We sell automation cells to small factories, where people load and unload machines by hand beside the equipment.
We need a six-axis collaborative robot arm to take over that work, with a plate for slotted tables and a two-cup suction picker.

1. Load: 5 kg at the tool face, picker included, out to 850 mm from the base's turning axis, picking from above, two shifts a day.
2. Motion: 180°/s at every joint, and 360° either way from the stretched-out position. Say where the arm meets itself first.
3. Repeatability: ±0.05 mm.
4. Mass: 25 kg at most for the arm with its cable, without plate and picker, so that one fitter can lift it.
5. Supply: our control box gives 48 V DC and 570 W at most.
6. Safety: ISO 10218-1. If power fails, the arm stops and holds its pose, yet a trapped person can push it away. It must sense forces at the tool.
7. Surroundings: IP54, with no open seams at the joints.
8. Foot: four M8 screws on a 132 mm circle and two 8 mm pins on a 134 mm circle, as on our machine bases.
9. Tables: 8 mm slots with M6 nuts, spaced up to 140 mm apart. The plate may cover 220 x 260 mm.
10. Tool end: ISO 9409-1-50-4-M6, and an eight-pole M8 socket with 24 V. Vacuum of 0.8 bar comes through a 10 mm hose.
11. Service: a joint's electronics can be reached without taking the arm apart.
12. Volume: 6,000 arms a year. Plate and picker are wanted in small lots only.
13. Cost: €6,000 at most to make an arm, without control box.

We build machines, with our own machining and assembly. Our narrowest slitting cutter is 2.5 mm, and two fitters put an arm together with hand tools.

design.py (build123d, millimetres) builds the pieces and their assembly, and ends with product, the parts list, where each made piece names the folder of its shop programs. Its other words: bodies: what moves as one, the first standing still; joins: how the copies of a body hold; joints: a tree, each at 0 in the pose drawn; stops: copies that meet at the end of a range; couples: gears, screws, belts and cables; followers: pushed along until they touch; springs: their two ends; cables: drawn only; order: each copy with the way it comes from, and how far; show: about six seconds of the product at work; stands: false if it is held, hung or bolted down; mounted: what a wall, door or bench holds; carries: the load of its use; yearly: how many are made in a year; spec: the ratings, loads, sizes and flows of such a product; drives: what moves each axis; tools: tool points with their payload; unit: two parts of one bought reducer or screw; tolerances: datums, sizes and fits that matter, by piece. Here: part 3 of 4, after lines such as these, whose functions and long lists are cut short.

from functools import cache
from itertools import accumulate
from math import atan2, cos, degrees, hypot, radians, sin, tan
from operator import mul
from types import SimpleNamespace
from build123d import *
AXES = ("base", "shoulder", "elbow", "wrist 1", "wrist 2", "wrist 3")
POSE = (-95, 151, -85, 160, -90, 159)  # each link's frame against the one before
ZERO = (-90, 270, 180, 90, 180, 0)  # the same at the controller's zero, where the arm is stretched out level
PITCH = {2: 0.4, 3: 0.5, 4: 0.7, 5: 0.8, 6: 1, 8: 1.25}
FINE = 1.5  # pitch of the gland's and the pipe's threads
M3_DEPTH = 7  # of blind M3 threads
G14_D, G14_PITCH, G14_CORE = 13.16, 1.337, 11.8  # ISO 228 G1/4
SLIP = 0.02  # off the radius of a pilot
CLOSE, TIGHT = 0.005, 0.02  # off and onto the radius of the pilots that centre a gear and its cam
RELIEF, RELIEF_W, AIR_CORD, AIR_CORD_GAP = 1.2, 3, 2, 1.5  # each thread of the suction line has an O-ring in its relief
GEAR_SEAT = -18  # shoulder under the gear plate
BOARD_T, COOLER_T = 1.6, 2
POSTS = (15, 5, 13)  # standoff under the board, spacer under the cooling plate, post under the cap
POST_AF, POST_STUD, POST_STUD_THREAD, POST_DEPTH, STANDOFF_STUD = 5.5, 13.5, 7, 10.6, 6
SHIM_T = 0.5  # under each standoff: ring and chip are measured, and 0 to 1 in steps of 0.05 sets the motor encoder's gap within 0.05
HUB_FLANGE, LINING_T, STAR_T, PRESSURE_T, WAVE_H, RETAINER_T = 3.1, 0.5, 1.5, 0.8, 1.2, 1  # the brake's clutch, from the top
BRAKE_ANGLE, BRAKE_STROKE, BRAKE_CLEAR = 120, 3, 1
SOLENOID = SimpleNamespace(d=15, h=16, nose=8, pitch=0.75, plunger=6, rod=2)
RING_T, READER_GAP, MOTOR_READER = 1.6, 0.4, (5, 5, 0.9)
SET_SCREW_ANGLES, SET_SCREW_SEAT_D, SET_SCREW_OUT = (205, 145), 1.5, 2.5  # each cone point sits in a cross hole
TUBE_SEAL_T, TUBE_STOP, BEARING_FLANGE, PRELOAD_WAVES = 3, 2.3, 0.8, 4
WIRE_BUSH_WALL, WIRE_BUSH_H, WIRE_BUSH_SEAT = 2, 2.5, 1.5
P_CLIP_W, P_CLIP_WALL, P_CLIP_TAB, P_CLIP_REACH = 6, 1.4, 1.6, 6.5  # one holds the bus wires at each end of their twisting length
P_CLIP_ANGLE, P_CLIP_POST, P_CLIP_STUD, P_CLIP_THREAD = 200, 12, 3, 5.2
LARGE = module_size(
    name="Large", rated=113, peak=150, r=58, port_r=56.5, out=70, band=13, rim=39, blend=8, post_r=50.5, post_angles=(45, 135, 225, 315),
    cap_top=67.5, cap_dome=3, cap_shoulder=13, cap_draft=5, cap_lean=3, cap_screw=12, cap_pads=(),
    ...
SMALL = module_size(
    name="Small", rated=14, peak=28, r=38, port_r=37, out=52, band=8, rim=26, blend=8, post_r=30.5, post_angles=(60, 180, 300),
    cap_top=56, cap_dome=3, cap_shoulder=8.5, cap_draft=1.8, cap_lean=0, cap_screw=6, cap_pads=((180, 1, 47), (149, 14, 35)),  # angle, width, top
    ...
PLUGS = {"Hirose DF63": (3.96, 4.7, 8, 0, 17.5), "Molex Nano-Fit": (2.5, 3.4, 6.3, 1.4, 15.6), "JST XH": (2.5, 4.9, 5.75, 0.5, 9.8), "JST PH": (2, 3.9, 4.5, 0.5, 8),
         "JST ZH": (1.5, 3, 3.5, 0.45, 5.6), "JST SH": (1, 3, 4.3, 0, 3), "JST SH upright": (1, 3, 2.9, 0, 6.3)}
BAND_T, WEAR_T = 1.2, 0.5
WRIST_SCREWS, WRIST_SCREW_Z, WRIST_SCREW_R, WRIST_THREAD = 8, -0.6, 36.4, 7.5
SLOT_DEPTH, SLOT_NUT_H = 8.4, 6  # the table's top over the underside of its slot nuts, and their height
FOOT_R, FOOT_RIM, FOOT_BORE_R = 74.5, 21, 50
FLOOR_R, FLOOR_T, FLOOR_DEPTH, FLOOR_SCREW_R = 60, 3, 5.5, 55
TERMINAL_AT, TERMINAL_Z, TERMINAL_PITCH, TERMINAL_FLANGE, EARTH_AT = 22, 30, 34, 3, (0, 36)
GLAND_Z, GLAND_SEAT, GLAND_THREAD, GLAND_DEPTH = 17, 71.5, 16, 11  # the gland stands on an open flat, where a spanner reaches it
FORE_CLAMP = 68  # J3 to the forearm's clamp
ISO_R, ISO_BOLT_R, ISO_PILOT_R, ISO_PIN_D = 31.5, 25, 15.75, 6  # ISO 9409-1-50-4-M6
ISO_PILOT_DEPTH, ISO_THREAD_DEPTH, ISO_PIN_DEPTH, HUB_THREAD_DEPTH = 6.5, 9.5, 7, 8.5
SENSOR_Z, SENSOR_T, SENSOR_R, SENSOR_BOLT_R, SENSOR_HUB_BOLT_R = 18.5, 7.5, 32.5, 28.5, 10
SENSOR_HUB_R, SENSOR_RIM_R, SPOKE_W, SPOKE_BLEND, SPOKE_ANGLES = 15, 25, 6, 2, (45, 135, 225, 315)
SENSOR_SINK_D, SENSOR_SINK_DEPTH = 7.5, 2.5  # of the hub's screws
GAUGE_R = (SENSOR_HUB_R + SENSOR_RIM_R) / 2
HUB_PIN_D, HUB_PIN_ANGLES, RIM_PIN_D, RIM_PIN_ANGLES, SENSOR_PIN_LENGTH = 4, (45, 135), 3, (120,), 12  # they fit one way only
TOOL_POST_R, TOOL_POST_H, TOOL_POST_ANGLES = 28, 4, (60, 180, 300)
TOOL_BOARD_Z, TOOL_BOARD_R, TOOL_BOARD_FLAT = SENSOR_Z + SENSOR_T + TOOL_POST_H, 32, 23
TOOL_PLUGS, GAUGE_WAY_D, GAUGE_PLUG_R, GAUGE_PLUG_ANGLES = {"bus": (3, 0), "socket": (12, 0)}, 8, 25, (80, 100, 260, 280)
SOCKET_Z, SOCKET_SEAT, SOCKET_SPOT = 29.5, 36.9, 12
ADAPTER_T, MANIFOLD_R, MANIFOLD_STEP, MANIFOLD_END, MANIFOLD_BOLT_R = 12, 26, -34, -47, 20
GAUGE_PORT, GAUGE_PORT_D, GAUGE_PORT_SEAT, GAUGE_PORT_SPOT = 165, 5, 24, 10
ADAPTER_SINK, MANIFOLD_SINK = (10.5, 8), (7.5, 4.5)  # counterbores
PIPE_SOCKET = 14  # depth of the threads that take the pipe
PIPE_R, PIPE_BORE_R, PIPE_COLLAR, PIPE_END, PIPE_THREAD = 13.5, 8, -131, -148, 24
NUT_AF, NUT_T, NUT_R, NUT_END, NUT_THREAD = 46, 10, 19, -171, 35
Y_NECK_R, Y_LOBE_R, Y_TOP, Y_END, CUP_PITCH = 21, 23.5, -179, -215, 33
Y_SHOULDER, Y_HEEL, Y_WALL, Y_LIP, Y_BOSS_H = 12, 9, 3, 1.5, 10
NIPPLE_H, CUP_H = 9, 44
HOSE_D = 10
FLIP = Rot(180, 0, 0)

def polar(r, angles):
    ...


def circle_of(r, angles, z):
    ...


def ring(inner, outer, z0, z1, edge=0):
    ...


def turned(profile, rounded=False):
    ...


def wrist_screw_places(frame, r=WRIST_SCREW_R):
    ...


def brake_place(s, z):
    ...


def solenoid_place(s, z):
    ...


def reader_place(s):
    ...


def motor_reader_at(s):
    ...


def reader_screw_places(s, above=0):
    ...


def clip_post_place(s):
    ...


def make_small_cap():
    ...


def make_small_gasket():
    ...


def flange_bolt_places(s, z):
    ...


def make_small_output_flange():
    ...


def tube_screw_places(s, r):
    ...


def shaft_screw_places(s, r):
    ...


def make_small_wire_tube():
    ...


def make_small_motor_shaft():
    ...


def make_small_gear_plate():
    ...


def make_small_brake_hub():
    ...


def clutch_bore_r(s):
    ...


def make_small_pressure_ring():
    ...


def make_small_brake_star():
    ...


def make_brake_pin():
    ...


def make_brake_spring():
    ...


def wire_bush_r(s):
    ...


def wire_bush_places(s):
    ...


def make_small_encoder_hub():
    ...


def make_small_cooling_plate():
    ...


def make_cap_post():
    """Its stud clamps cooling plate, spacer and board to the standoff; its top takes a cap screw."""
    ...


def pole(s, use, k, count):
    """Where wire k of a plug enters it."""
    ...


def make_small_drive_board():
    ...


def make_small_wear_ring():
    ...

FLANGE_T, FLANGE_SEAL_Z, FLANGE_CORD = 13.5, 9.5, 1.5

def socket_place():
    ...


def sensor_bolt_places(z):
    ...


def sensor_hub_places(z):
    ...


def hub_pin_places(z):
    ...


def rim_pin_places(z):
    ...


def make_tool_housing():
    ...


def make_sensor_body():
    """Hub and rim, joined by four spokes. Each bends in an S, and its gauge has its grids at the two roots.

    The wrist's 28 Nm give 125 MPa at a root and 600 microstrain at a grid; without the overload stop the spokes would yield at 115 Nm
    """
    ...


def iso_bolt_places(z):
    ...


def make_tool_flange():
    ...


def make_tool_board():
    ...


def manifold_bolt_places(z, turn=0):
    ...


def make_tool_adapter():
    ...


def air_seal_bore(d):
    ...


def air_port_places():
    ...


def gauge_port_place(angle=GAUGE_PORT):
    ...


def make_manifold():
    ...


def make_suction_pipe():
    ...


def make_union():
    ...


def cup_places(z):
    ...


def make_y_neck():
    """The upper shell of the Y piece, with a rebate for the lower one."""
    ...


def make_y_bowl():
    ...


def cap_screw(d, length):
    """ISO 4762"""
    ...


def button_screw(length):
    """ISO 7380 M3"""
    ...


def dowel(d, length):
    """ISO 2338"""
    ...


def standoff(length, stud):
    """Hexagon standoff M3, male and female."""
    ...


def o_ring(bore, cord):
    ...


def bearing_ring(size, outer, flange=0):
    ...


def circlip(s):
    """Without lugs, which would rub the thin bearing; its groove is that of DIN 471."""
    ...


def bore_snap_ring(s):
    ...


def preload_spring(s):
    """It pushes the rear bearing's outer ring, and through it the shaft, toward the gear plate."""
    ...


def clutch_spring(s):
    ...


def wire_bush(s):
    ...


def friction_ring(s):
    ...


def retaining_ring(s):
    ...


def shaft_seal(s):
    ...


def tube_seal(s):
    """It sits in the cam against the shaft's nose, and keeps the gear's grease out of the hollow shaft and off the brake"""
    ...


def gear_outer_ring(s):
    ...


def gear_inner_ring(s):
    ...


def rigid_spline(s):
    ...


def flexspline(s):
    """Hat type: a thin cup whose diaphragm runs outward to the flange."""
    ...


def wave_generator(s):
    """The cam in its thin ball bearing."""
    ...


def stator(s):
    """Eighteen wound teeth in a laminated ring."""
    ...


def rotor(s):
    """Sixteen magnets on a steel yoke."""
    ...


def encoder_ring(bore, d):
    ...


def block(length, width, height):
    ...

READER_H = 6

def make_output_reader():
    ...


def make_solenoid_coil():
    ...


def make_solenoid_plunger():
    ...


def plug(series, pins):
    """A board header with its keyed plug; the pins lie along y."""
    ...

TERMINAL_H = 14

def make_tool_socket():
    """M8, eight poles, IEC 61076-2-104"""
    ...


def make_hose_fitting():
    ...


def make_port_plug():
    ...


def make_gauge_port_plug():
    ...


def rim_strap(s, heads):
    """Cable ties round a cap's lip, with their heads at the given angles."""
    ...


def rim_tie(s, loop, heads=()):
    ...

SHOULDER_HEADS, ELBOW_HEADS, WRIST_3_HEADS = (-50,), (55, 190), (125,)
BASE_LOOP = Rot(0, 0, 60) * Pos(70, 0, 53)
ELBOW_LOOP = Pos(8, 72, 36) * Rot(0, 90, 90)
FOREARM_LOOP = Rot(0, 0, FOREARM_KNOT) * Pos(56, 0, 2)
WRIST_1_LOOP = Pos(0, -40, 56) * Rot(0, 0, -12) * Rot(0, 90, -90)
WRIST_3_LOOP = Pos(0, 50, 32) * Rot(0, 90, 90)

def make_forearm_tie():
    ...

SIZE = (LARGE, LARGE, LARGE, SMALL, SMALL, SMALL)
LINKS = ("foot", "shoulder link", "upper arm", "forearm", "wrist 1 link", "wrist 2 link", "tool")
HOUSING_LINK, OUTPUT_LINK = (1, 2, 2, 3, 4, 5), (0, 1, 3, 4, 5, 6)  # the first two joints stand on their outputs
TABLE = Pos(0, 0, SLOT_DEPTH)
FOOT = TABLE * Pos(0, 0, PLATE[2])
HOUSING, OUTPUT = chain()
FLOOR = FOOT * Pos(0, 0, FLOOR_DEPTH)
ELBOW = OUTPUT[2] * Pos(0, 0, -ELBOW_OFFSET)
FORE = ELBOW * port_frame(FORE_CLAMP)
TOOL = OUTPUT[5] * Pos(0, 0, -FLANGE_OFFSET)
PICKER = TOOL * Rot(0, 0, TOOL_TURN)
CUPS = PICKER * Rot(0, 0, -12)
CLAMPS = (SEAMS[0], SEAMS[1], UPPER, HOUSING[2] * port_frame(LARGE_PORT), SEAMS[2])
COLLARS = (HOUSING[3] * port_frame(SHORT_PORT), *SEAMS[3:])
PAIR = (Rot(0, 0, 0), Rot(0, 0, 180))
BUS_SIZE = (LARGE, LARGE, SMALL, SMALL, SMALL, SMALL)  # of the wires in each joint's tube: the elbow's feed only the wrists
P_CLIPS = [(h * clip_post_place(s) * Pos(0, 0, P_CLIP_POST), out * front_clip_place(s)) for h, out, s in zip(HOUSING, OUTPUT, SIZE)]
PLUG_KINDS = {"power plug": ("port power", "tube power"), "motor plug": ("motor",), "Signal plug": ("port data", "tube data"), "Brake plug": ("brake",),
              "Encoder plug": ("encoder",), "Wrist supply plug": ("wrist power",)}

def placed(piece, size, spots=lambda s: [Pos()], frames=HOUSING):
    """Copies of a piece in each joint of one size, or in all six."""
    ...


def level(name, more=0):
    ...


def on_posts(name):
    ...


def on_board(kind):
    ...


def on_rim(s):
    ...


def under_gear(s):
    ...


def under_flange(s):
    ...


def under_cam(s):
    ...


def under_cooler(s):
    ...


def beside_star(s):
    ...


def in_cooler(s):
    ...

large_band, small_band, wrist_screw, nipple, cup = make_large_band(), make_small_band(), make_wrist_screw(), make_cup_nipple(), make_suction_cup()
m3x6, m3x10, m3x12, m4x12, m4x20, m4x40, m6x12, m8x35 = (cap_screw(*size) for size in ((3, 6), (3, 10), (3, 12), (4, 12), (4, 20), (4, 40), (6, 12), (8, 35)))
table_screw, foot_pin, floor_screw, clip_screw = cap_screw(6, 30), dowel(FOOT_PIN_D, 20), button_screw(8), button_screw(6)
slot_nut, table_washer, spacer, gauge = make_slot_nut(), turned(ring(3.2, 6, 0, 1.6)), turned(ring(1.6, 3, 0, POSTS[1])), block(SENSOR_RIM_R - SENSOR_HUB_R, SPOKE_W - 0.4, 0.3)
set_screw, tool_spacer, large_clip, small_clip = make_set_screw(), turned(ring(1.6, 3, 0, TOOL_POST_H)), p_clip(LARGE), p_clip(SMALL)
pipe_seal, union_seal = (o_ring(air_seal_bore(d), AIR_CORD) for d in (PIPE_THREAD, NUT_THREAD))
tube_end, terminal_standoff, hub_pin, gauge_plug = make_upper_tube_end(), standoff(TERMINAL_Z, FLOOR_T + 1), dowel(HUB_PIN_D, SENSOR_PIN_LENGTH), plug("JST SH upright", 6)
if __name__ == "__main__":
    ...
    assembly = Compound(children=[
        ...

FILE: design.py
        *placed(make_small_cap(), SMALL),  # Small cap
        *placed(make_small_gasket(), SMALL, on_rim),  # Small gasket
        *placed(button_screw(SMALL.cap_screw), SMALL, on_posts("cap_seat")),  # Small cap screw
        *placed(make_small_wear_ring(), SMALL, level("front", -WEAR_T - 0.2), OUTPUT),  # Small wear ring
        *placed(make_small_output_flange(), SMALL, frames=OUTPUT),  # Small output flange
        *placed(cap_screw(SMALL.bolt, SMALL.flange_bolt_length), SMALL, under_flange, OUTPUT),  # Small flange screw
        *placed(make_small_wire_tube(), SMALL, frames=OUTPUT),  # Small wire tube
        *placed(shaft_seal(SMALL), SMALL),  # Small shaft seal
        *placed(tube_seal(SMALL), SMALL),  # Small tube seal
        *placed(rigid_spline(SMALL), SMALL, frames=OUTPUT),  # Small rigid spline
        *placed(gear_inner_ring(SMALL), SMALL, frames=OUTPUT),  # Small crossed roller inner ring
        *placed(gear_outer_ring(SMALL), SMALL),  # Small crossed roller outer ring
        *placed(flexspline(SMALL), SMALL),  # Small flexspline
        *placed(wave_generator(SMALL), SMALL),  # Small wave generator
        *placed(cap_screw(SMALL.bolt, SMALL.gear_bolt_length), SMALL, under_gear),  # Small gear screw
        *placed(cap_screw(SMALL.cam_bolt, SMALL.cam_bolt_length), SMALL, under_cam),  # Small cam screw
        *placed(make_small_gear_plate(), SMALL),  # Small gear plate
        *placed(make_small_motor_shaft(), SMALL),  # Small motor shaft
        *placed(bearing_ring(SMALL.front_bearing, False), SMALL, level("front_bearing_z")),  # Small front bearing inner ring
        *placed(bearing_ring(SMALL.front_bearing, True), SMALL, level("front_bearing_z")),  # Small front bearing outer ring
        *placed(circlip(SMALL), SMALL, level("snap_z")),  # Small circlip
        *placed(bore_snap_ring(SMALL), SMALL, level("snap_z")),  # Small bore snap ring
        *placed(bearing_ring(SMALL.rear_bearing, False), SMALL, level("bulkhead")),  # Small rear bearing inner ring
        *placed(bearing_ring(SMALL.rear_bearing, True), SMALL, level("bulkhead")),  # Small rear bearing outer ring
        *placed(preload_spring(SMALL), SMALL, level("rear_stop", -WAVE_H)),  # Small spring washer
        *placed(stator(SMALL), SMALL),  # Small stator
        *placed(rotor(SMALL), SMALL),  # Small rotor
        *placed(make_small_brake_hub(), SMALL),  # Small brake hub
        *placed(friction_ring(SMALL), SMALL, beside_star),  # Small friction ring
        *placed(make_small_brake_star(), SMALL, level("star_z")),  # Small brake star
        *placed(make_small_pressure_ring(), SMALL, level("pressure_z")),  # Small pressure ring
        *placed(clutch_spring(SMALL), SMALL, level("pressure_z", -WAVE_H)),  # Small clutch spring
        *placed(retaining_ring(SMALL), SMALL, level("retainer_z")),  # Small retaining ring
        *placed(encoder_ring(*SMALL.motor_ring), SMALL, level("ring_z")),  # Small motor encoder ring
        *placed(make_small_drive_board(), SMALL, level("board_z")),  # Small drive board
        *placed(plug(SMALL.power_plug, 2), SMALL, on_board("power plug")),  # Small power plug
        *placed(plug(SMALL.motor_plug, 3), SMALL, on_board("motor plug")),  # Small motor plug
        *placed(make_small_cooling_plate(), SMALL, level("cooler_z")),  # Small cooling plate
        *placed(block(*SMALL.pad[1:]), SMALL, under_cooler),  # Small thermal pad
        *placed(bearing_ring(SMALL.tube_bearing, False), SMALL, in_cooler),  # Small tube bearing inner ring
        *placed(bearing_ring(SMALL.tube_bearing, True, BEARING_FLANGE), SMALL, in_cooler),  # Small tube bearing outer ring
        *placed(make_small_encoder_hub(), SMALL, frames=OUTPUT),  # Small encoder hub
        *placed(wire_bush(SMALL), SMALL, wire_bush_places, OUTPUT),  # Small wire bush
        *placed(encoder_ring(*SMALL.output_ring), SMALL, level("disc_z", 1.2), OUTPUT),  # Small output encoder ring
        *placed(set_screw, None, lambda s: tube_screw_places(s, s.tube_r + SET_SCREW_OUT), OUTPUT),  # Set screw
        *placed(set_screw, None, lambda s: shaft_screw_places(s, s.tail_r - SLIP + SET_SCREW_OUT)),  # Hub set screw
        *placed(standoff(P_CLIP_POST, P_CLIP_STUD), None, lambda s: [clip_post_place(s)]),  # Clip standoff
        *[p * large_clip for pair in P_CLIPS[:2] for p in pair],  # Large wire clip
        *[p * small_clip for pair in P_CLIPS[2:] for p in pair],  # Small wire clip
        *[p * Pos(0, 0, P_CLIP_TAB) * clip_screw for pair in P_CLIPS for p in pair],  # Clip screw
        *placed(turned(ring(1.55, 3, 0, SHIM_T)), None, on_posts("post_seat")),  # Encoder shim
        *placed(standoff(POSTS[0], STANDOFF_STUD), None, on_posts("post_z")),  # Board standoff
        *placed(spacer, None, on_posts("board_top")),  # Plate spacer
        *placed(make_cap_post(), None, on_posts("cooler_top")),  # Cap post
        *placed(make_brake_spring(), None, lambda s: [brake_place(s, s.pin_seat)]),  # Brake spring
        *placed(make_brake_pin(), None, lambda s: [brake_place(s, s.pin_z)]),  # Brake pin
        *placed(make_solenoid_coil(), None, lambda s: [solenoid_place(s, s.cooler_top)]),  # Solenoid coil
        *placed(make_solenoid_plunger(), None, lambda s: [solenoid_place(s, s.cooler_top)]),  # Solenoid plunger
        *placed(block(*MOTOR_READER), None, lambda s: [Pos(*motor_reader_at(s), s.board_z - MOTOR_READER[2])]),  # Motor encoder reader
        *placed(make_output_reader(), None, lambda s: [reader_place(s)]),  # Output encoder reader
        *placed(cap_screw(2, 8), None, lambda s: reader_screw_places(s, READER_H)),  # Reader screw
        *placed(plug("JST PH", 2), None, on_board("Signal plug")),  # Signal plug
        *placed(plug("JST ZH", 2), None, on_board("Brake plug")),  # Brake plug
        *placed(plug(SMALL.power_plug, 2), None, on_board("Wrist supply plug")),  # Wrist supply plug
        *placed(plug("JST PH", 4), None, on_board("Encoder plug")),  # Encoder plug
        TOOL * make_tool_housing(),  # Tool housing-1
        TOOL * make_sensor_body(),  # Sensor body-1
        *[TOOL * Rot(0, 0, a) * Pos(GAUGE_R, 0, SENSOR_Z + SENSOR_T) * gauge for a in SPOKE_ANGLES],  # Strain gauge
        *[TOOL * p * m3x12 for p in sensor_bolt_places(SENSOR_Z + SENSOR_T)],  # Sensor rim screw
        *[TOOL * p * m4x12 for p in sensor_hub_places(SENSOR_Z + SENSOR_T - SENSOR_SINK_DEPTH)],  # Sensor hub screw
        *[TOOL * p * FLIP * hub_pin for p in hub_pin_places(SENSOR_Z + SENSOR_T)],  # Sensor hub pin
        TOOL * rim_pin_places(SENSOR_Z + SENSOR_T)[0] * FLIP * dowel(RIM_PIN_D, SENSOR_PIN_LENGTH),  # Sensor rim pin-1
        TOOL * make_tool_flange(),  # Tool flange-1
        TOOL * Pos(0, 0, FLANGE_SEAL_Z) * o_ring(61, FLANGE_CORD),  # Flange seal-1
        *[TOOL * p * tool_spacer for p in circle_of(TOOL_POST_R, TOOL_POST_ANGLES, SENSOR_Z + SENSOR_T)],  # Tool spacer
        TOOL * Pos(0, 0, TOOL_BOARD_Z) * make_tool_board(),  # Tool board-1
        *[TOOL * p * m3x10 for p in circle_of(TOOL_POST_R, TOOL_POST_ANGLES, TOOL_BOARD_Z + BOARD_T)],  # Tool board screw
        TOOL * Pos(*TOOL_PLUGS["bus"], TOOL_BOARD_Z + BOARD_T) * plug("JST XH", 4),  # Tool bus plug-1
        TOOL * Pos(*TOOL_PLUGS["socket"], TOOL_BOARD_Z + BOARD_T) * plug("JST SH", 8),  # Tool plug-1
        *[TOOL * p * gauge_plug for p in circle_of(GAUGE_PLUG_R, GAUGE_PLUG_ANGLES, TOOL_BOARD_Z + BOARD_T)],  # Gauge plug
        TOOL * socket_place() * make_tool_socket(),  # Tool socket-1
        TOOL * make_tool_adapter(),  # Tool adapter-1
        TOOL * Pos(ISO_BOLT_R, 0, ISO_PIN_DEPTH) * FLIP * dowel(ISO_PIN_D, 12),  # Adapter pin-1
        *[TOOL * p * m6x12 for p in iso_bolt_places(ADAPTER_SINK[1] - ADAPTER_T)],  # Adapter screw
        PICKER * make_manifold(),  # Manifold-1
        *[PICKER * p * m4x40 for p in manifold_bolt_places(MANIFOLD_END + MANIFOLD_SINK[1])],  # Manifold screw
        PICKER * air_port_places()[0] * make_hose_fitting(),  # Hose fitting-1
        PICKER * air_port_places()[1] * make_port_plug(),  # Port plug-1

        PICKER * gauge_port_place() * make_gauge_port_plug(),  # Gauge port plug-1
        PICKER * make_suction_pipe(),  # Suction pipe-1
        *[PICKER * Pos(0, 0, z) * pipe_seal for z in (MANIFOLD_END + RELIEF_W / 2, PIPE_END - RELIEF_W / 2)],  # Pipe seal
        CUPS * make_union(),  # Union-1
        CUPS * Pos(0, 0, NUT_END - RELIEF_W / 2) * union_seal,  # Union seal-1
        CUPS * make_y_neck(),  # Y neck-1
        CUPS * make_y_bowl(),  # Y bowl-1
        *[CUPS * p * nipple for p in cup_places(Y_END)],  # Cup nipple
        *[CUPS * p * cup for p in cup_places(Y_END - NIPPLE_H)],  # Suction cup
        HOUSING[0] * rim_tie(LARGE, BASE_LOOP),  # Base tie-1
        HOUSING[1] * rim_strap(LARGE, SHOULDER_HEADS),  # Shoulder tie-1
        HOUSING[2] * rim_tie(LARGE, ELBOW_LOOP, ELBOW_HEADS),  # Elbow tie-1
        FORE * make_forearm_tie(),  # Forearm tie-1
        HOUSING[3] * rim_tie(SMALL, WRIST_1_LOOP),  # First wrist tie-1
        HOUSING[5] * rim_tie(SMALL, WRIST_3_LOOP, WRIST_3_HEADS),  # Last wrist tie-1
    ])


# ================================================================ parts list
GREY, BLUE, SILVER, HARD = "#6b6a68 paint", "#86aec4 plastic", "aluminium", "#77705c anodised"
BAR, STRONG, SHEET = "aluminium 6061-T6", "aluminium 7075-T6", "aluminium 5052-H32"


def thread(male, d, pitch, place, start, end):
    return {"male": male, "d": d, "pitch": pitch, "from": point(place, (0, 0, start)), "to": point(place, (0, 0, end))}


def point(frame, at=(0, 0, 0)):
    return [round(v, 3) for v in (frame * Pos(*at)).position]


def way(frame, toward=(0, 0, 1)):
    return [round(v, 6) for v in ((frame * Pos(*toward)).position - frame.position).normalized()]


def made(material, finish, **more):
    return {"material": material, "finish": finish, **more}


def bought(name, material, finish, grams, **more):
    return {"bought": name, "material": material, "finish": finish, "grams": grams, **more}


def module_pieces(s, gear, gear_grams, motor, motor_grams, bearings, amps):
    """The pieces that come in two sizes."""
    small = s.r / LARGE.r
    pieces = {
        "cap": made("PP", BLUE),
        "gasket": made("foam", "black foam"),
        "band": made("rubber NBR", "black rubber"),
        "wear ring": made("PTFE", "grey plastic"),
        "output flange": made(STRONG, HARD),
        "wire tube": made("stainless steel 304", "stainless steel"),
        "gear plate": made(BAR, SILVER),
        "motor shaft": made(STRONG, SILVER),
        "brake hub": made(BAR, SILVER),
        "pressure ring": made("stainless steel 304", "stainless steel"),
        "encoder hub": made(BAR, SILVER),
        "brake star": made("maraging steel 300", "blackened steel"),
        "cooling plate": made(SHEET, SILVER),
        "drive board": made("FR4", "green"),
        "cap screw": {"bought": f"ISO7380 M3x{s.cap_screw}", "finish": "stainless steel"},
        "flange screw": {"bought": f"ISO4762 M{s.bolt}x{s.flange_bolt_length}"},
        "gear screw": {"bought": f"ISO4762 M{s.bolt}x{s.gear_bolt_length}"},
        "cam screw": {"bought": f"ISO4762 M{s.cam_bolt}x{s.cam_bolt_length}"},
        "friction ring": bought(f"friction washer {2 * clutch_bore_r(s):g} x {2 * s.hub_r:g} x {LINING_T}, resin-bonded lining, friction 0.35", "bakelite", "#5a463c plastic", round(0.25 * small, 2)),
        "clutch spring": bought(f"wave spring for a {s.sleeve_d} shaft, {s.wave_t} thick, 2.4 free, {s.clutch_newtons} N at {WAVE_H}", "spring steel", "steel", round(0.9 * small ** 2, 1), flexible=True),
        "retaining ring": bought(f"snap ring for a {s.sleeve_d} shaft, {RETAINER_T} thick", "spring steel", "blackened steel", round(1.7 * small, 1), flexible=True),
        "wire bush": bought(f"nylon cable bush for a {2 * wire_bush_r(s):g} hole, {WIRE_BUSH_H} long", "PA6", "black plastic", round(0.28 * small, 2)),
        "tube seal": bought(f"rotary shaft seal G {2 * s.tube_r:g} x {2 * s.cam_bore_r:g} x {TUBE_SEAL_T} NBR", "rubber NBR", "black rubber", round(1.2 * small ** 2, 1)),
        "shaft seal": bought(f"rotary shaft seal {2 * s.land_r:g} x {2 * s.seal_r} x {s.seal_t} NBR", "rubber NBR", "black rubber", round(30 * small ** 3)),
        "circlip": bought(f"circlip without lugs, for a DIN 471 groove {s.front_bearing[0]}", "spring steel", "blackened steel", round(2.3 * small ** 3, 1), flexible=True),
        "bore snap ring": bought(f"snap ring for a bore, SB {s.front_bearing[1]}, {s.snap[1]} thick", "spring steel", "blackened steel", round(3.3 * small ** 2, 1), flexible=True),
        "wire clip": bought(f"nylon P-clip {s.p_clip:g} mm with rubber lining, for M3", "PA6", "black plastic", round(0.3 * small, 1)),
        "spring washer": bought(f"wave spring washer for a {s.rear_bearing[1]} bearing seat, 2.2 free, {2 * s.rear_bearing[0]} N at {WAVE_H}", "spring steel", "blackened steel", round(0.5 * small ** 2, 1), flexible=True),
        "stator": bought(motor, "copper", "copper", motor_grams[0]),
        "rotor": bought(motor, "steel", "nickel", motor_grams[1]),
        "motor encoder ring": bought(f"magnetic nonius encoder ring {s.motor_ring[0]} x {s.motor_ring[1]}, axial, {s.pole_pairs} and {s.pole_pairs - 1} pole pairs of 2.56",
                                     "ferrite", "dark grey plastic", round(16 * small ** 3)),
        "output encoder ring": bought(f"magnetic encoder ring {s.output_ring[0]} x {s.output_ring[1]}, absolute", "ferrite", "dark grey plastic", round(4 * small ** 2)),
        "power plug": bought(f"{s.power_plug} header and plug, 2 poles, {amps[0]} A", "PA6", "white plastic", round(3 * small ** 3, 1)),
        "motor plug": bought(f"{s.motor_plug} header and plug, 3 poles, {amps[1]} A", "PA6", "white plastic", round(4 * small ** 3, 1)),
        "thermal pad": bought(f"self-adhesive thermal gap pad {s.pad[1]} x {s.pad[2]} x {POSTS[1]}", "silicone", "#b9a8c8 plastic", round(6 * small ** 4, 1)),  # as the transistors squeeze it, to 4
    }
    for name, grams in zip(GEAR_PARTS, gear_grams):
        pieces[name] = bought(gear, "steel", "steel", grams)
    pieces["crossed roller inner ring"]["threads"] = [thread(False, s.bolt, PITCH[s.bolt], p, 0, 2 * s.bolt + 1) for p in flange_bolt_places(s, s.cam_back)]
    for side, share in (("inner", 0.35), ("outer", 0.65)):
        pieces[f"front bearing {side} ring"] = bought(f"ball bearing {bearings[0]}-2RS C4", "steel", "steel", round(26 * small ** 3 * share, 1))  # both its rings are pressed
        pieces[f"rear bearing {side} ring"] = bought(f"ball bearing {bearings[1]}-2RS C3", "steel", "steel", round(22 * small ** 3 * share, 1))  # the warm aluminium shaft widens its inner ring
        pieces[f"tube bearing {side} ring"] = bought(f"flanged ball bearing F{bearings[2]}-ZZ", "steel", "steel", round(4.4 * small ** 2 * share, 1))
    return {f"{s.name} {name}": piece for name, piece in pieces.items()}


GEAR_PARTS = ("crossed roller outer ring", "flexspline", "crossed roller inner ring", "rigid spline", "wave generator")
BRAKE_SOLENOID = "tubular push solenoid 15 mm, 12 V, 1.5 W continuous, 25 W pulsed"
TIES = ("Base tie", "Shoulder tie", "Elbow tie", "Forearm tie", "First wrist tie", "Last wrist tie")
PIECES = {
    "Table plate": made(BAR, SILVER),
    "Foot": made(BAR, SILVER),
    "Foot floor": made(SHEET, SILVER),
    "Large housing": made("aluminium A380", GREY),
    "Wrist housing": made("aluminium A380", GREY),
    "Long wrist housing": made("aluminium A380", GREY),
    "Elbow piece": made("aluminium A356", GREY),
    "Upper tube": made(BAR, SILVER),
    "Upper tube end": made(BAR, SILVER),
    "Forearm tube": made(BAR, SILVER),
    "Forearm elbow end": made(BAR, SILVER),
    "Forearm wrist end": made(BAR, SILVER),
    "Clamp half": made(STRONG, SILVER),
    "Elbow clamp half": made(STRONG, SILVER),
    "Clamp seal": made("foam", "black foam"),
    "Elbow clamp seal": made("foam", "black foam"),
    "Elbow band": made("rubber NBR", "black rubber"),
    "Brake pin": made("bolt steel 23MnB4", "blackened steel"),
    "Brake spring": made("stainless steel 304", "stainless steel"),
    "Tool housing": made(BAR, SILVER),
    "Sensor body": made(STRONG, SILVER),
    "Tool flange": made(STRONG, SILVER),
    "Tool board": made("FR4", "green"),
    "Tool adapter": made(BAR, SILVER),
    "Manifold": made(BAR, SILVER, threads=[thread(False, PIPE_THREAD, FINE, Pos(0, 0, MANIFOLD_END), RELIEF_W, PIPE_SOCKET)]),
    "Suction pipe": made(BAR, SILVER, threads=[thread(True, PIPE_THREAD, FINE, Pos(0, 0, MANIFOLD_END), RELIEF_W, 11), thread(True, PIPE_THREAD, FINE, Pos(0, 0, PIPE_END), -RELIEF_W, -11)]),
    "Union": made(BAR, HARD, threads=[thread(False, PIPE_THREAD, FINE, Pos(0, 0, PIPE_END), -RELIEF_W, -PIPE_SOCKET), thread(True, NUT_THREAD, FINE, Pos(0, 0, NUT_END), -RELIEF_W, -12)]),
    "Y neck": made("ABS", "white plastic", threads=[thread(False, NUT_THREAD, FINE, Pos(), NUT_END - RELIEF_W, Y_TOP - Y_WALL)]),
    "Y bowl": made("ABS", "white plastic", threads=[thread(False, G14_D, G14_PITCH, p, 0, -Y_BOSS_H) for p in cup_places(Y_END)]),
    **module_pieces(LARGE, "strain wave reducer size 25, high torque, 101:1, with crossed roller bearing", (510, 110, 380, 170, 160),
                    "frameless servo motor 90 mm, 48 V, 1.4 Nm, 450 W, 0.155 Nm/A rms", (475, 280), (6806, 6805, 6703), (15, 12)),
    **module_pieces(SMALL, "strain wave reducer size 14, high torque, 101:1, with crossed roller bearing", (170, 40, 105, 50, 30),
                    "frameless servo motor 50 mm, 48 V, 0.3 Nm, 95 W, 0.155 Nm/A rms", (115, 45), (6803, 6802, 6700), (8, 3)),
    "Cap post": made("brass C360", "nickel", threads=[thread(True, 3, PITCH[3], Pos(0, 0, -POST_STUD), POST_STUD_THREAD, 0), thread(False, 3, PITCH[3], Pos(0, 0, POSTS[2]), 0, -POST_DEPTH)]),
    **{name: bought(f"hexagon standoff M3 x {length}, male and female", "brass", "nickel", length / 5,
                    threads=[thread(True, 3, PITCH[3], Pos(), 0, -stud), thread(False, 3, PITCH[3], Pos(0, 0, length), 0, -M3_DEPTH)])
       for name, length, stud in (("Board standoff", POSTS[0], STANDOFF_STUD), ("Terminal standoff", TERMINAL_Z, FLOOR_T + 1), ("Clip standoff", P_CLIP_POST, P_CLIP_STUD))},
    **{name: bought(f"spacer sleeve 3.2 x 6 x {length}", "brass", "nickel", round(0.18 * length, 1)) for name, length in (("Plate spacer", POSTS[1]), ("Tool spacer", TOOL_POST_H))},
    "Encoder shim": bought(f"shim washer DIN 988 3 x 6 x {SHIM_T}, thickness chosen at assembly", "steel", "steel", 0.08),
    "Solenoid coil": bought(BRAKE_SOLENOID, "steel", "zinc steel", 16, threads=[thread(True, SOLENOID.nose, SOLENOID.pitch, Pos(), 0, -3)]),
    "Solenoid plunger": bought(BRAKE_SOLENOID, "steel", "steel", 2.5),
    "Motor encoder reader": bought("off-axis nonius encoder chip iC-MU, 5 V", "plastic", "black plastic", 0.1),
    "Output encoder reader": bought("absolute magnetic encoder readhead, 3.3 V", "plastic", "#5a463c plastic", 2),
    "Signal plug": bought("JST PH header and plug, 2 poles", "PA6", "#4f9a48 plastic", 0.4),
    "Brake plug": bought("JST ZH header and plug, 2 poles", "PA6", "white plastic", 0.2),
    "Wrist supply plug": bought(f"{SMALL.power_plug} header and plug, 2 poles, 8 A", "PA6", "black plastic", 0.8),  # each large board has it, the elbow's is used
    "Gauge plug": bought("JST SH upright header and plug, 6 poles", "PA6", "white plastic", 0.3),
    "Encoder plug": bought("JST PH header and plug, 4 poles", "PA6", "white plastic", 0.6),
    "Tool bus plug": bought("JST XH header and plug, 4 poles, power and data", "PA6", "white plastic", 1),
    "Tool plug": bought("JST SH header and plug, 8 poles", "PA6", "white plastic", 0.3),
    "Strain gauge": bought("foil strain gauge with two full bridges, grids at both ends, 1000 ohm", "plastic", "#c08a2e plastic", 0.02),
    "Tool socket": bought("sealed M8 panel socket, 8 poles, 24 V 1.5 A", "brass", "nickel", 5, threads=[thread(True, 8, 1, Pos(), 0, -5.5)]),
    "Base connector": bought("pluggable terminal block, 5 poles, 48 V 20 A", "PA6", "#4f9a48 plastic", 14),
    "Earth lug": bought("ring terminal M3", "copper", "tin", 1),
    "Cable gland": {"bought": "GLAND M16", "finish": "black plastic"},
    "Flange seal": {"bought": f"ORING 61x{FLANGE_CORD}"},
    "Pipe seal": {"bought": f"ORING {air_seal_bore(PIPE_THREAD)}x{AIR_CORD}"},
    "Union seal": {"bought": f"ORING {air_seal_bore(NUT_THREAD)}x{AIR_CORD}"},
    "Slot nut": bought("sliding nut, slot 8, M6", "steel", "zinc steel", 11, threads=[thread(False, 6, PITCH[6], Pos(), 0, SLOT_NUT_H)]),
    "Table washer": {"bought": "ISO7089 M6"},
    "Table screw": {"bought": "ISO4762 M6x30", "finish": "stainless steel"},
    "Foot screw": {"bought": "ISO4762 M8x35", "finish": "stainless steel"},
    "Foot pin": {"bought": "ISO2338 8x20"},
    "Adapter pin": {"bought": "ISO2338 6x12"},
    "Sensor hub pin": {"bought": f"ISO2338 {HUB_PIN_D}x{SENSOR_PIN_LENGTH}"},
    "Sensor rim pin": {"bought": f"ISO2338 {RIM_PIN_D}x{SENSOR_PIN_LENGTH}"},
    "Floor screw": {"bought": "ISO7380 M3x8"},
    "Clip screw": {"bought": "ISO7380 M3x6"},
    "Terminal screw": {"bought": "ISO4762 M3x6"},
    "Tool board screw": {"bought": "ISO4762 M3x10"},
    "Clamp screw": {"bought": "ISO4762 M4x20"},
    **{name: bought("set screw ISO 4027 M2 x 3, cone point", "steel", "blackened steel", 0.05, threads=[thread(True, 2, PITCH[2], Pos(), 0, -2.25)]) for name in ("Set screw", "Hub set screw")},
    "Reader screw": {"bought": "ISO4762 M2x8"},
    "Sensor rim screw": {"bought": "ISO4762 M3x12"},
    "Sensor hub screw": {"bought": "ISO4762 M4x12"},
    "Adapter screw": {"bought": "ISO4762 M6x12"},
    "Manifold screw": {"bought": "ISO4762 M4x40"},
    "Wrist screw": bought("countersunk screw ISO 14581 M3 x 8, T10", "steel", "zinc steel", 0.5, threads=[thread(True, 3, 0.5, Pos(), -1.3, -8)]),
    "Hose fitting": bought("push-in fitting G1/4 with sealing ring, for 10 mm hose", "brass", "nickel", 28, threads=[thread(True, G14_D, G14_PITCH, Pos(), 0, -8)]),
    "Port plug": bought("sealing plug G1/4", "brass", "brass", 14, threads=[thread(True, G14_D, G14_PITCH, Pos(), 0, -8)]),
    "Gauge port plug": bought("sealing plug M5", "brass", "nickel", 2, threads=[thread(True, GAUGE_PORT_D, PITCH[GAUGE_PORT_D], Pos(), 0, -5)]),
    "Cup nipple": bought("barbed suction cup nipple G1/4 with sealing ring", "aluminium", SILVER, 9, threads=[thread(True, G14_D, G14_PITCH, Pos(), 0, -9)]),
    "Suction cup": bought("bellows suction cup 30 mm", "TPU", "#1f9a4a rubber", 6),
    **{name: bought(f"cable ties at the {name[:-4].lower()}", "PA6", "black plastic", 3, flexible=True) for name in TIES},
}
for piece_name, entry in PIECES.items():
    if "bought" not in entry:
        entry["folder"] = piece_name.lower().replace(" ", "_")


def numbered(name, count, batch=0):
    return [f"{name}-{batch * count + k + 1}" for k in range(count)]


def count_in(s, name):
    if name.endswith(("Board standoff", "shim", "spacer", "post", "cap screw")):
        return len(s.post_angles)
    if name in PLUG_KINDS:
        return len(on_board(name)(s))
    return {"gear screw": s.gear_bolts, "flange screw": s.flange_bolts, "cam screw": 4, "friction ring": 2, "wire bush": 2, "Reader screw": 2, "Hub set screw": 2, "Clip screw": 2}.get(name, 1)


def copies(j, *names):
    """The copies of these pieces in joint j; a name in small letters comes in two sizes."""
    s, found = SIZE[j], []
    for name in names:
        if name == "housing" and s is SMALL:
            found.append(("Wrist housing-1", "Long wrist housing-1", "Wrist housing-2")[j - 3])
        elif name.islower():
            found += numbered(f"{s.name} {name}", count_in(s, name), j % 3)
        else:
            before = sum(count_in(other, name) for other in SIZE[:j])
            found += numbered(name, before + count_in(s, name))[before:]
    return found


def one(j, name):
    return copies(j, name)[0]


def anchors(j):
    """P-clip and screw on the housing's side of joint j, and on the output's side."""
    s = BUS_SIZE[j]
    return list(zip(numbered(f"{s.name} wire clip", 2, j - BUS_SIZE.index(s)), copies(j, "Clip screw")))


# ================================================================ what moves as one, and what holds it together
ON_BOARD = ("Motor encoder reader", *PLUG_KINDS)
FIXED_PARTS = ("housing", "cap", "gasket", "cap screw", "shaft seal", *GEAR_PARTS[:2], "gear screw", "gear plate", "front bearing outer ring", "rear bearing outer ring",
               "spring washer", "stator", "drive board", *ON_BOARD, "cooling plate", "thermal pad", "tube bearing outer ring", "Board standoff", "Plate spacer", "Cap post",
               "Brake spring", "Solenoid coil", "Output encoder reader", "Reader screw", "bore snap ring", "Encoder shim", "Clip standoff")
OUTPUT_PARTS = ("output flange", "flange screw", "wire tube", "wear ring", *GEAR_PARTS[2:4], "tube bearing inner ring", "encoder hub", "wire bush", "output encoder ring", "Set screw")
ROTOR_PARTS = ("motor shaft", "rotor", "wave generator", "cam screw", "front bearing inner ring", "rear bearing inner ring", "circlip", "brake hub", "friction ring",
               "pressure ring", "clutch spring", "retaining ring", "Hub set screw", "motor encoder ring", "tube seal")
# Screws, posts and the solenoid are set with medium thread locker; "glue" on a round seat is retaining compound.
MODULE_JOINS = (
    ("stator", "housing", "glue"), ("rotor", "motor shaft", "glue"), ("wire tube", "output flange", "glue"), ("thermal pad", "cooling plate", "glue"),
    ("motor encoder ring", "brake hub", "glue"), ("output encoder ring", "encoder hub", "glue"), ("gasket", "housing", "glue"),
    ("shaft seal", "housing", "press"), ("tube seal", "wave generator", "press"), ("gear plate", "housing", "press"), ("front bearing outer ring", "gear plate", "press"),
    ("front bearing inner ring", "motor shaft", "press"), ("rear bearing inner ring", "motor shaft", "press"),
    ("tube bearing outer ring", "cooling plate", "press"), ("tube bearing inner ring", "wire tube", "press"),
    *((name, "drive board", "solder") for name in ON_BOARD))  # only the headers are soldered, and their plugs pull off
# each clamp: its link, the end with the hollows, the end with the teeth
CLAMPED = ((0, "Foot-1", one(0, "output flange")), (1, one(0, "housing"), one(1, "output flange")), (2, one(1, "housing"), "Upper tube end-1"),
           (2, one(2, "housing"), "Upper tube end-2"), (3, "Elbow piece-1", one(2, "output flange")), (3, "Elbow piece-1", "Forearm elbow end-1"))
# Each tube is laser welded to its two end rings and dressed flush; teeth and screw holes are then cut in line.
WELDED = {"Upper tube-1": numbered("Upper tube end", 2), "Forearm tube-1": ["Forearm elbow end-1", "Forearm wrist end-1"]}
TOOL_BOARD_PLUGS = ["Tool bus plug-1", "Tool plug-1", *numbered("Gauge plug", 4)]
TOOL_FLANGE = ["Tool housing-1", "Sensor body-1", *numbered("Strain gauge", 4), *numbered("Sensor rim screw", 6), *numbered("Sensor hub screw", 4), "Tool flange-1", "Flange seal-1",
               *numbered("Tool spacer", 3), "Tool board-1", *numbered("Tool board screw", 3), *TOOL_BOARD_PLUGS, "Tool socket-1", *numbered("Sensor hub pin", 2), "Sensor rim pin-1"]
SUCTION_TOOL = ["Tool adapter-1", "Adapter pin-1", *numbered("Adapter screw", 4), "Manifold-1", *numbered("Manifold screw", 4), "Hose fitting-1", "Port plug-1", "Gauge port plug-1",
                "Suction pipe-1", *numbered("Pipe seal", 2), "Union-1", "Union seal-1", "Y neck-1", "Y bowl-1", *numbered("Cup nipple", 2), *numbered("Suction cup", 2)]
TIED = ((1, one(0, "cap")), (2, one(1, "cap")), (2, one(2, "cap")), (3, "Elbow band-1"), (3, one(3, "cap")), (5, one(5, "cap")))


def clamp_set(k):
    """Halves, their seals, screws and band of a clamp."""
    if k < len(CLAMPS):
        return numbered("Clamp half", 2, k), numbered("Clamp seal", 2, k), numbered("Clamp screw", 2, k), numbered("Large band", 1, k)
    return numbered("Elbow clamp half", 2), numbered("Elbow clamp seal", 2), numbered("Clamp screw", 2, k), ["Elbow band-1"]


def bodies():
    links = [[] for _ in LINKS]
    for j in range(6):
        links[HOUSING_LINK[j]] += [*copies(j, *FIXED_PARTS), *anchors(j)[0]]
        links[OUTPUT_LINK[j]] += [*copies(j, *OUTPUT_PARTS), *anchors(j)[1]]
    for k, (link, *_) in enumerate(CLAMPED):
        links[link] += sum(clamp_set(k), [])
    for k in range(len(COLLARS)):
        links[3 + k] += [*numbered("Wrist screw", WRIST_SCREWS, k), f"Small band-{k + 1}"]
    for name, (link, _) in zip(TIES, TIED):
        links[link].append(f"{name}-1")
    links[0][:0] = ["Table plate-1", "Foot-1"]
    links[2] += ["Upper tube-1", *WELDED["Upper tube-1"]]
    links[3] += ["Elbow piece-1", "Forearm tube-1", *WELDED["Forearm tube-1"]]
    links[6] += TOOL_FLANGE + SUCTION_TOOL
    return {**dict(zip(LINKS, links)),
            **{f"{axis} rotor": copies(j, *ROTOR_PARTS) for j, axis in enumerate(AXES)},
            **{f"{axis} star": copies(j, "brake star") for j, axis in enumerate(AXES)},
            **{f"{axis} plunger": copies(j, "Solenoid plunger") for j, axis in enumerate(AXES)},
            **{f"{axis} brake pin": copies(j, "Brake pin") for j, axis in enumerate(AXES)}}


def joins():
    found = [[copy, one(j, holder), how] for j in range(6) for name, holder, how in MODULE_JOINS for copy in copies(j, name)]
    found += [[lining, holder, "glue"] for j in range(6) for lining, holder in zip(copies(j, "friction ring"), copies(j, "brake hub", "pressure ring"))]
    found += [[bush, holder, "press"] for j in range(6) for bush, holder in zip(copies(j, "wire bush"), copies(j, "encoder hub", "output flange"))]
    found += [[end, tube, "weld"] for tube, ends in WELDED.items() for end in ends]
    for k, (_, *ends) in enumerate(CLAMPED):
        halves, seals, *_ = clamp_set(k)
        found += [[h, end, "clamp"] for h in halves for end in ends] + [[seal, h, "glue"] for seal, h in zip(seals, halves)]
    found += [[f"{name}-1", holder, "tie"] for name, (_, holder) in zip(TIES, TIED)]
    found += [[pin, "Table plate-1", "press"] for pin in numbered("Foot pin", 2)]  # the adapter's pin, m6 in the flange's H7, is shut in between the two
    found += [[pin, "Tool flange-1", "press"] for pin in numbered("Sensor hub pin", 2)] + [["Sensor rim pin-1", "Tool housing-1", "press"]]
    found += [[copy, "Sensor body-1", "glue"] for copy in numbered("Strain gauge", 4)]
    found += [[copy, "Tool board-1", "solder"] for copy in TOOL_BOARD_PLUGS]
    # The threads on the last axis can't unwind: the pipe's two are tightened to 40 Nm on strong thread locker, the Y piece's is bonded with epoxy.
    found += [["Suction pipe-1", "Manifold-1", "glue"], ["Union-1", "Suction pipe-1", "glue"], ["Y neck-1", "Union-1", "glue"]]
    return found + [["Y bowl-1", "Y neck-1", "glue"]] + [[f"Suction cup-{k}", f"Cup nipple-{k}", "press"] for k in (1, 2)]  # a cup is stretched over its barb


def tolerances():
    """The pressed seats that centre each cam on its gear are held evenly about their drawn sizes, so that every one is tight"""
    found = {}
    for s, housings in ((LARGE, ["Large housing"]), (SMALL, ["Wrist housing", "Long wrist housing"])):
        plate_z, bearing_z = GEAR_SEAT - s.plate_t / 2, s.front_bearing_z + s.front_bearing[2] / 2
        rim, bearing_seat = [0, s.plate_r + TIGHT, plate_z], [0, (s.front_bearing[1] - s.bearing_press) / 2, bearing_z]
        found[f"{s.name} gear plate"] = {"features": [{"at": rim, "size": "js7"}, {"at": bearing_seat, "size": "JS7"}]}
        found |= {name: {"features": [{"at": [0, s.plate_r, plate_z], "size": "JS7"}]} for name in housings}
    return found


def joints():
    # Each axis turns 360 degrees either way from the controller's zero. The controller keeps the arm off the table and off itself,
    # which leaves the elbow about 160 degrees either way, and the tied-on hose allows less again
    # The brakes stand released: a solenoid holds its pin down only while it has current, and the spring then sets the brake
    found = []
    for j, (axis, frame, s) in enumerate(zip(AXES, HOUSING, SIZE)):
        now, line, link = (POSE[j] - ZERO[j] + 180) % 360 - 180, {"at": point(frame, (0, 0, s.cam_back)), "axis": way(frame)}, LINKS[HOUSING_LINK[j]]
        found += [{"name": axis, "type": "hinge", "on": LINKS[j], "moves": LINKS[j + 1], **line, "range": [-360 - now, 360 - now]},
                  {"name": f"{axis} motor", "type": "hinge", "on": link, "moves": f"{axis} rotor", **line},
                  {"name": f"{axis} clutch", "type": "hinge", "on": f"{axis} rotor", "moves": f"{axis} star", "at": point(frame, (0, 0, s.star_z + STAR_T / 2)), "axis": way(frame),
                   "holds_by": [copies(j, "friction ring")[1], one(j, "brake star")]},
                  {"name": f"{axis} brake", "type": "slide", "on": link, "moves": f"{axis} plunger", "at": point(frame * solenoid_place(s, s.cooler_top)), "axis": way(frame),
                   "range": [0, BRAKE_STROKE], "holds_by": copies(j, "Solenoid coil", "Solenoid plunger")},
                  {"name": f"{axis} pin", "type": "slide", "on": link, "moves": f"{axis} brake pin", "at": point(frame * brake_place(s, s.pin_seat)), "axis": way(frame),
                   "range": [0, BRAKE_STROKE]}]
    return found


# ================================================================ wiring
RISE, FALL, INWARD, OUTWARD = (0, 0, 1), (0, 0, -1), (-1, 0, 0), (1, 0, 0)
BUS = ("red plastic", "black plastic", "white plastic", "black plastic")  # 48 V, 0 V, data A, data B


def run(link, frame, stations):
    return [[LINKS[link], point(frame, at), way(frame, toward)] for at, toward in stations]


def backward(stations):
    return [[link, at, [-v for v in toward]] for link, at, toward in stations[::-1]]


def arch(a, b, top):
    """Up at a, over, and down at b."""
    span = hypot(b[0] - a[0], b[1] - a[1])
    ux, uy, r = (b[0] - a[0]) / span, (b[1] - a[1]) / span, min(span / 2, 8)
    crest = [r] if span < 18 else [r, span - r]
    return [((*a, top), RISE), *(((a[0] + ux * t, a[1] + uy * t, top + r), (ux, uy, 0)) for t in crest), ((*b, top), FALL)]


def lane(s, k):
    """The bus wires lie side by side."""
    power, data, _ = (d + 0.2 for d in s.wires)
    return (-0.5 * power - data, 0.5 * power - data, power - 0.5 * data, power + 0.5 * data)[k]


def core(s, k):
    """Where bus wire k lies in the round bundle: the power wires touch, and the data wires lie in their two hollows."""
    power, data, _ = s.wires
    hollow = (((power + data) / 2) ** 2 - (power / 2) ** 2) ** 0.5
    return ((0, -power / 2), (0, power / 2), (-hollow, 0), (hollow, 0))[k]


def swing(radius, angle, side):
    """A bend of a bundle that runs along z; side 0 is toward x."""
    return Rot(0, 0, side) * Pos(radius, 0) * Rot(0, angle, 0) * Pos(-radius, 0) * Rot(0, 0, -side)


def course(at, *legs):
    """The stations of the wire that lies at this place in a bundle, after each leg."""
    return [(point(frame, at), way(frame)) for frame in accumulate(legs, mul)]


def down_to(end, start, radius):
    """From the bundle's level over a plug, and down into it."""
    heading = Vector(end[0] - start[0], end[1] - start[1]).normalized()
    over = Vector(*end[:2], start[2] - radius) if start[2] - radius > end[2] + 2 else Vector(end)
    return [(tuple(over - heading * radius + (0, 0, radius)), tuple(heading)), *[(tuple(over), FALL)] * (over.Z > end[2] + 1), (end, FALL)]


def through_tube(j, k, *onward):
    """Bus wire k from its plug on the board of joint j: round to the rear P-clip, through the wire tube, where it twists, and through the output's P-clip."""
    s, bus = SIZE[j], BUS_SIZE[j]
    (x, y), r, height = core(bus, k), s.wire_bend, bus.p_clip / 2 + P_CLIP_WALL
    top, bottom = s.cooler_top + P_CLIP_POST + height - r, s.gear_face - s.flange_t - height + r
    to_clip = lambda anchor: (swing(r, 90, 0), Pos(0, 0, anchor + P_CLIP_W / 2 - r))
    rear = course((-x, y), Rot(0, 0, P_CLIP_ANGLE) * Pos(0, 0, top), *to_clip(s.rear_anchor), swing(r, 90, 90), swing(r, 95, 90), Pos(0, 0, r + 3))
    end = pole(s, "tube data" if k > 1 else "wrist power" if AXES[j] == "elbow" else "tube power", k % 2, 2)
    rear += down_to(end, rear[-1][0], 3.3 * bus.wires[0])
    twist = ((HOUSING[j].inverse() * OUTPUT[j]).orientation.Z - P_CLIP_ANGLE + 180) % 360 - 180
    middle = course((-x, y), Rot(0, 0, P_CLIP_ANGLE + twist / 2) * Pos(0, 0, (top + bottom) / 2))
    front = course((x, y), Pos(0, 0, bottom) * Rot(0, 180, 0), *to_clip(s.front_anchor), *onward)
    return backward(run(HOUSING_LINK[j], HOUSING[j], middle + rear)) + run(OUTPUT_LINK[j], OUTPUT[j], front)


def through_port(j, k):
    """Bus wire k from the side port of joint j through the window and up to its plug."""
    s = SIZE[j]
    end = pole(s, "port power" if k < 2 else "port data", k % 2, 2)
    window, rising = (s.r + 1, 0.45 * end[1], s.front_anchor + P_CLIP_W / 2 + s.wire_bend), (s.riser, 0.7 * end[1])
    return run(HOUSING_LINK[j], HOUSING[j], [(window, (-1, end[1] / 25, 0.2)), ((*rising, s.board_top), RISE), *arch(rising, end[:2], end[2])])


def in_port(j, k, x):
    return run(HOUSING_LINK[j], HOUSING[j], [((x, lane(SIZE[j], k), lane(SIZE[j], k)), INWARD)])


def service_loop(k):
    """A turn of spare wire in the foot: the base joint is plugged in while it is held a hand's breadth above it."""
    r, top, end = 26 + lane(LARGE, k), TERMINAL_Z + TERMINAL_H, 5 * k - 10
    turn = [((x, y, top + 41 - 4 * n), (-y, x, -3)) for n, (x, y) in enumerate(polar(r, range(270, 631, 60)))]
    return run(0, FLOOR, [*turn, ((TERMINAL_AT, end, top), FALL)])


def tool_loop(k):
    """Spare wire over the tool board: the tool end is plugged in before it is set on."""
    up, x, top = core(SMALL, k)[0], TOOL_PLUGS["bus"][0], TOOL_BOARD_Z + BOARD_T + PLUGS["JST XH"][-1]
    y, r = PLUGS["JST XH"][0] * (k - 1.5), 3 * SMALL.wires[0]
    return run(6, TOOL, [((x + r, 14 + lane(SMALL, 3 - k), top + 1 + up), OUTWARD), ((x + r + 7 - 0.8 * y, 7, top + 3), (0, -1, 0.15)), ((x + r, y, top + r), INWARD), ((x, y, top), FALL)])


def bus_wires(k):
    large, small, wide, tight = LARGE.wires[k // 2], SMALL.wires[k // 2], LARGE.wire_bend, SMALL.wire_bend
    round_elbow = run(3, ELBOW, [((FORE_CLAMP, lane(SMALL, k), 0), OUTWARD)])
    return [(large, through_tube(0, k, swing(wide, 90, 250)) + service_loop(k)),
            (large, through_tube(1, k) + through_port(0, k)),
            (large, backward(in_port(1, k, 110) + through_port(1, k)) + in_port(2, k, 110) + through_port(2, k)),
            (small, through_tube(2, k, swing(wide, 90, 180)) + round_elbow + in_port(3, k, 80) + through_port(3, k)),
            (small, through_tube(3, k, swing(tight, 90, 180)) + through_port(4, k)),
            (small, through_tube(4, k) + through_port(5, k)),
            (small, through_tube(5, k, *[swing(tight, 90, 110)] * 2) + tool_loop(k))]


def module_wires(j):
    s, found = SIZE[j], []
    for k, colour in enumerate(("yellow", "green", "blue")):
        end, d = pole(s, "motor", k, 3), s.wires[2]
        x, y = s.lead_way[0], (k - 1) * (d + 0.1)
        found.append((d, colour, [((x, y, s.stator_back), RISE), ((x, y, s.deck), RISE), ((s.riser - 2, end[1], s.board_z), RISE), *arch((s.riser, end[1]), end[:2], end[2])]))
    x, y = polar(s.rod_r, [BRAKE_ANGLE])[0]
    for k, colour in enumerate(("red", "black")):
        found.append((0.9, colour, [((x + SOLENOID.d / 2, y + 2 * k - 1, s.cooler_top + 9), OUTWARD), (pole(s, "brake", k, 2), FALL)]))
    end, top = pole(s, "encoder", 0, 1), s.cooler_top + READER_H
    found.append((2, "grey", [((0, -s.reader_r, top), RISE), ((end[0] / 2, end[1] - end[0] / 5, top + 7), OUTWARD), (end, FALL)]))
    return [{"d": d, "finish": f"{colour} plastic", "through": run(HOUSING_LINK[j], HOUSING[j], stations)} for d, colour, stations in found]


def cables():
    found = [{"d": d, "finish": BUS[k], "through": stations} for k in range(4) for d, stations in bus_wires(k)]
    found += [wire for j in range(6) for wire in module_wires(j)]
    inlet, top, plug_z = FLOOR_DEPTH + TERMINAL_Z + 5, TERMINAL_Z + TERMINAL_H, TOOL_BOARD_Z + BOARD_T + 1.5
    main = run(0, FOOT, [((TERMINAL_AT - 8, 0, inlet), INWARD), ((-FOOT_BORE_R - 2, 0, GLAND_Z), INWARD), ((-100, 0, GLAND_Z), INWARD)])
    on_table = run(0, TABLE, [((-215, 27, 6), (-1, 0.15, 0)), ((-420, 64, 6), (-1, 0.35, 0)), ((-580, 143, 6), (-1, 0.42, 0)), ((-688, 177, 6), (-1, 0.25, 0))])
    earth = run(0, FLOOR, [*arch((TERMINAL_AT, 10), (EARTH_AT[0] - 22, EARTH_AT[1]), top), ((EARTH_AT[0] - 22, EARTH_AT[1], 12), FALL), ((EARTH_AT[0] - 11, EARTH_AT[1], 1.7), OUTWARD)])
    found += [{"d": 10, "finish": "black rubber", "through": main + on_table}, {"d": 2, "finish": "#9ab52c plastic", "through": earth},
              {"d": 2, "finish": "grey plastic", "through": run(6, TOOL, [((TOOL_PLUGS["socket"][0] + 2.1, 0, plug_z), OUTWARD), ((SOCKET_SEAT - 5.5, 0, SOCKET_Z + 2), (1, 0, -0.3))])}]
    for gauge, socket in zip(polar(GAUGE_R, SPOKE_ANGLES), polar(GAUGE_PLUG_R, GAUGE_PLUG_ANGLES)):  # each gauge's six-core lead comes up through the board to its plug
        lead = [((*gauge, SENSOR_Z + SENSOR_T + 0.3), RISE), *arch(gauge, socket, TOOL_BOARD_Z + BOARD_T + PLUGS["JST SH upright"][-1])]
        found.append({"d": 1.2, "finish": "white plastic", "through": run(6, TOOL, lead)})
    hose = (run(6, PICKER * air_port_places()[0], [((0, 0, 11), RISE), ((0, 0, 40), RISE)])
            + run(5, TABLE, [((-424, -220, 690), (-0.15, 0, 1)), ((-375, -130, 778), (0.4, 0.9, 0))])
            + run(5, HOUSING[5] * WRIST_3_LOOP, [((0, 0, 0), RISE)])
            + run(4, TABLE, [((-207, -40, 719), (0.2, 0.65, -0.7))])  # a slack loop behind the wrists lets them turn
            + run(3, TABLE, [((-239, 59, 696), (0, 0.9, 0.5)), ((-210, 92, 736), (0.8, 0.05, 0.6))])
            + run(3, HOUSING[3] * WRIST_1_LOOP, [((0, 0, 0), RISE)])
            + run(3, HOUSING[3], [((110, 2, 50), OUTWARD)])
            + run(3, FORE * FOREARM_LOOP, [((0, 0, 0), FALL)])
            + run(2, TABLE, [((250, -68, 603), (0.4, -0.85, -0.3))])
            + run(2, HOUSING[2] * ELBOW_LOOP, [((0, 0, 0), RISE)])
            + run(2, TABLE, [((153, -125, 364), (-0.55, 0.4, -0.75))])
            + run(1, HOUSING[0] * BASE_LOOP, [((0, 0, 0), FALL)])
            + run(1, TABLE, [((69, -145, 157), (-0.2, -0.9, -0.35)), ((-38, -227, 146), (-1, -0.05, 0.15))])
            + run(0, TABLE, [((-270, -205, 196), (-1, 0, 0)), ((-462, -195, 139), (-0.8, 0, -0.6)), ((-620, -190, 7), (-1, 0, 0))]))
    return found + [{"d": HOSE_D, "finish": "black rubber", "through": hose}]


# ================================================================ order of assembly
def put(what, frame=Pos(), toward=RISE, travel=60):
    return {"put": what, "from": way(frame, toward), "travel": travel}


def group(name, first, *steps):
    return {"group": name, "steps": [{"put": [first]}, *steps]}

def module_steps(j):
    """A joint is built and run in on its own: the drive from the output side, then brake and board from the rear."""
    axis, frame = AXES[j], HOUSING[j]
    front = lambda *names: put(copies(j, *names), frame, FALL, 130)
    rear = lambda *names: put(copies(j, *names), frame, RISE, 90)
    unit = lambda name, toward=RISE, travel=60: put([f"@{axis} {name}"], frame, toward, travel)
    radial = lambda name, places, on=frame: [put([copy], on * place, RISE, 12) for copy, place in zip(copies(j, name), places(SIZE[j], 0))]
    upper_lining, lower_lining, rear_bush, front_bush = copies(j, "friction ring", "wire bush")
    return [
        group(f"{axis} bearing plate", one(j, "gear plate"), rear("front bearing inner ring", "front bearing outer ring"), rear("bore snap ring")),
        group(f"{axis} shaft", one(j, "motor shaft"), unit("bearing plate", RISE, 90), rear("circlip"), rear("rotor"), rear("rear bearing inner ring", "rear bearing outer ring")),
        group(f"{axis} output", one(j, "output flange"), put([front_bush], frame, FALL), rear("wire tube", "wear ring")),
        group(f"{axis} lined ring", one(j, "pressure ring"), put([lower_lining], frame)),
        group(f"{axis} clutch", one(j, "brake hub"), put([upper_lining], frame, FALL), front("brake star"), unit("lined ring", FALL), front("clutch spring"), front("retaining ring"),
              rear("motor encoder ring")),
        group(f"{axis} encoder", one(j, "encoder hub"), put([rear_bush], frame), rear("output encoder ring")),
        group(f"{axis} board", one(j, "drive board"), front("Motor encoder reader"), rear(*PLUG_KINDS)),
        group(f"{axis} plate", one(j, "cooling plate"), front("thermal pad"), rear("tube bearing inner ring", "tube bearing outer ring"), rear("Solenoid coil", "Solenoid plunger")),
        group(f"{axis} joint", one(j, "housing"), front("stator"), front("spring washer"), unit("shaft", FALL, 130), front(*GEAR_PARTS),
              front("gear screw", "cam screw"), front("shaft seal", "tube seal"), unit("output", FALL, 130), front("flange screw"),
              rear("Brake spring"), rear("Brake pin"), unit("clutch"), *radial("Hub set screw", shaft_screw_places),
              rear("Encoder shim"), rear("Board standoff"), unit("board"), rear("Plate spacer"), unit("plate"), rear("Cap post"),
              unit("encoder"), *radial("Set screw", tube_screw_places, OUTPUT[j]), rear("Output encoder reader"), rear("Reader screw"), rear("Clip standoff"),
              *(put([copy], place) for anchor, place in zip(anchors(j), P_CLIPS[j]) for copy in anchor), rear("gasket"))]


def stretch_on(what):
    return {"put": what, "in_place": "threaded"}  # a band waits stretched over the housing, and is slid onto the closed connection


def clamp_steps(k):
    (halves, seals, screws, cover), frame = clamp_set(k), (*CLAMPS, FORE)[k]
    steps = []
    for side, h, seal in zip(PAIR, halves, seals):
        steps += [group(f"sealed {h}", h, put([seal], frame * side, (0, -1, 0))), put([f"@sealed {h}"], frame * side, (0, 1, 0), 70)]
    return steps + [put([bolt], frame * side, (0, 1, 0)) for side, bolt in zip(PAIR, screws)] + [stretch_on(cover)]


def collar_steps(k):
    return [*(put([bolt], place, RISE, 12) for bolt, place in zip(numbered("Wrist screw", WRIST_SCREWS, k), wrist_screw_places(COLLARS[k]))),
            stretch_on([f"Small band-{k + 1}"])]
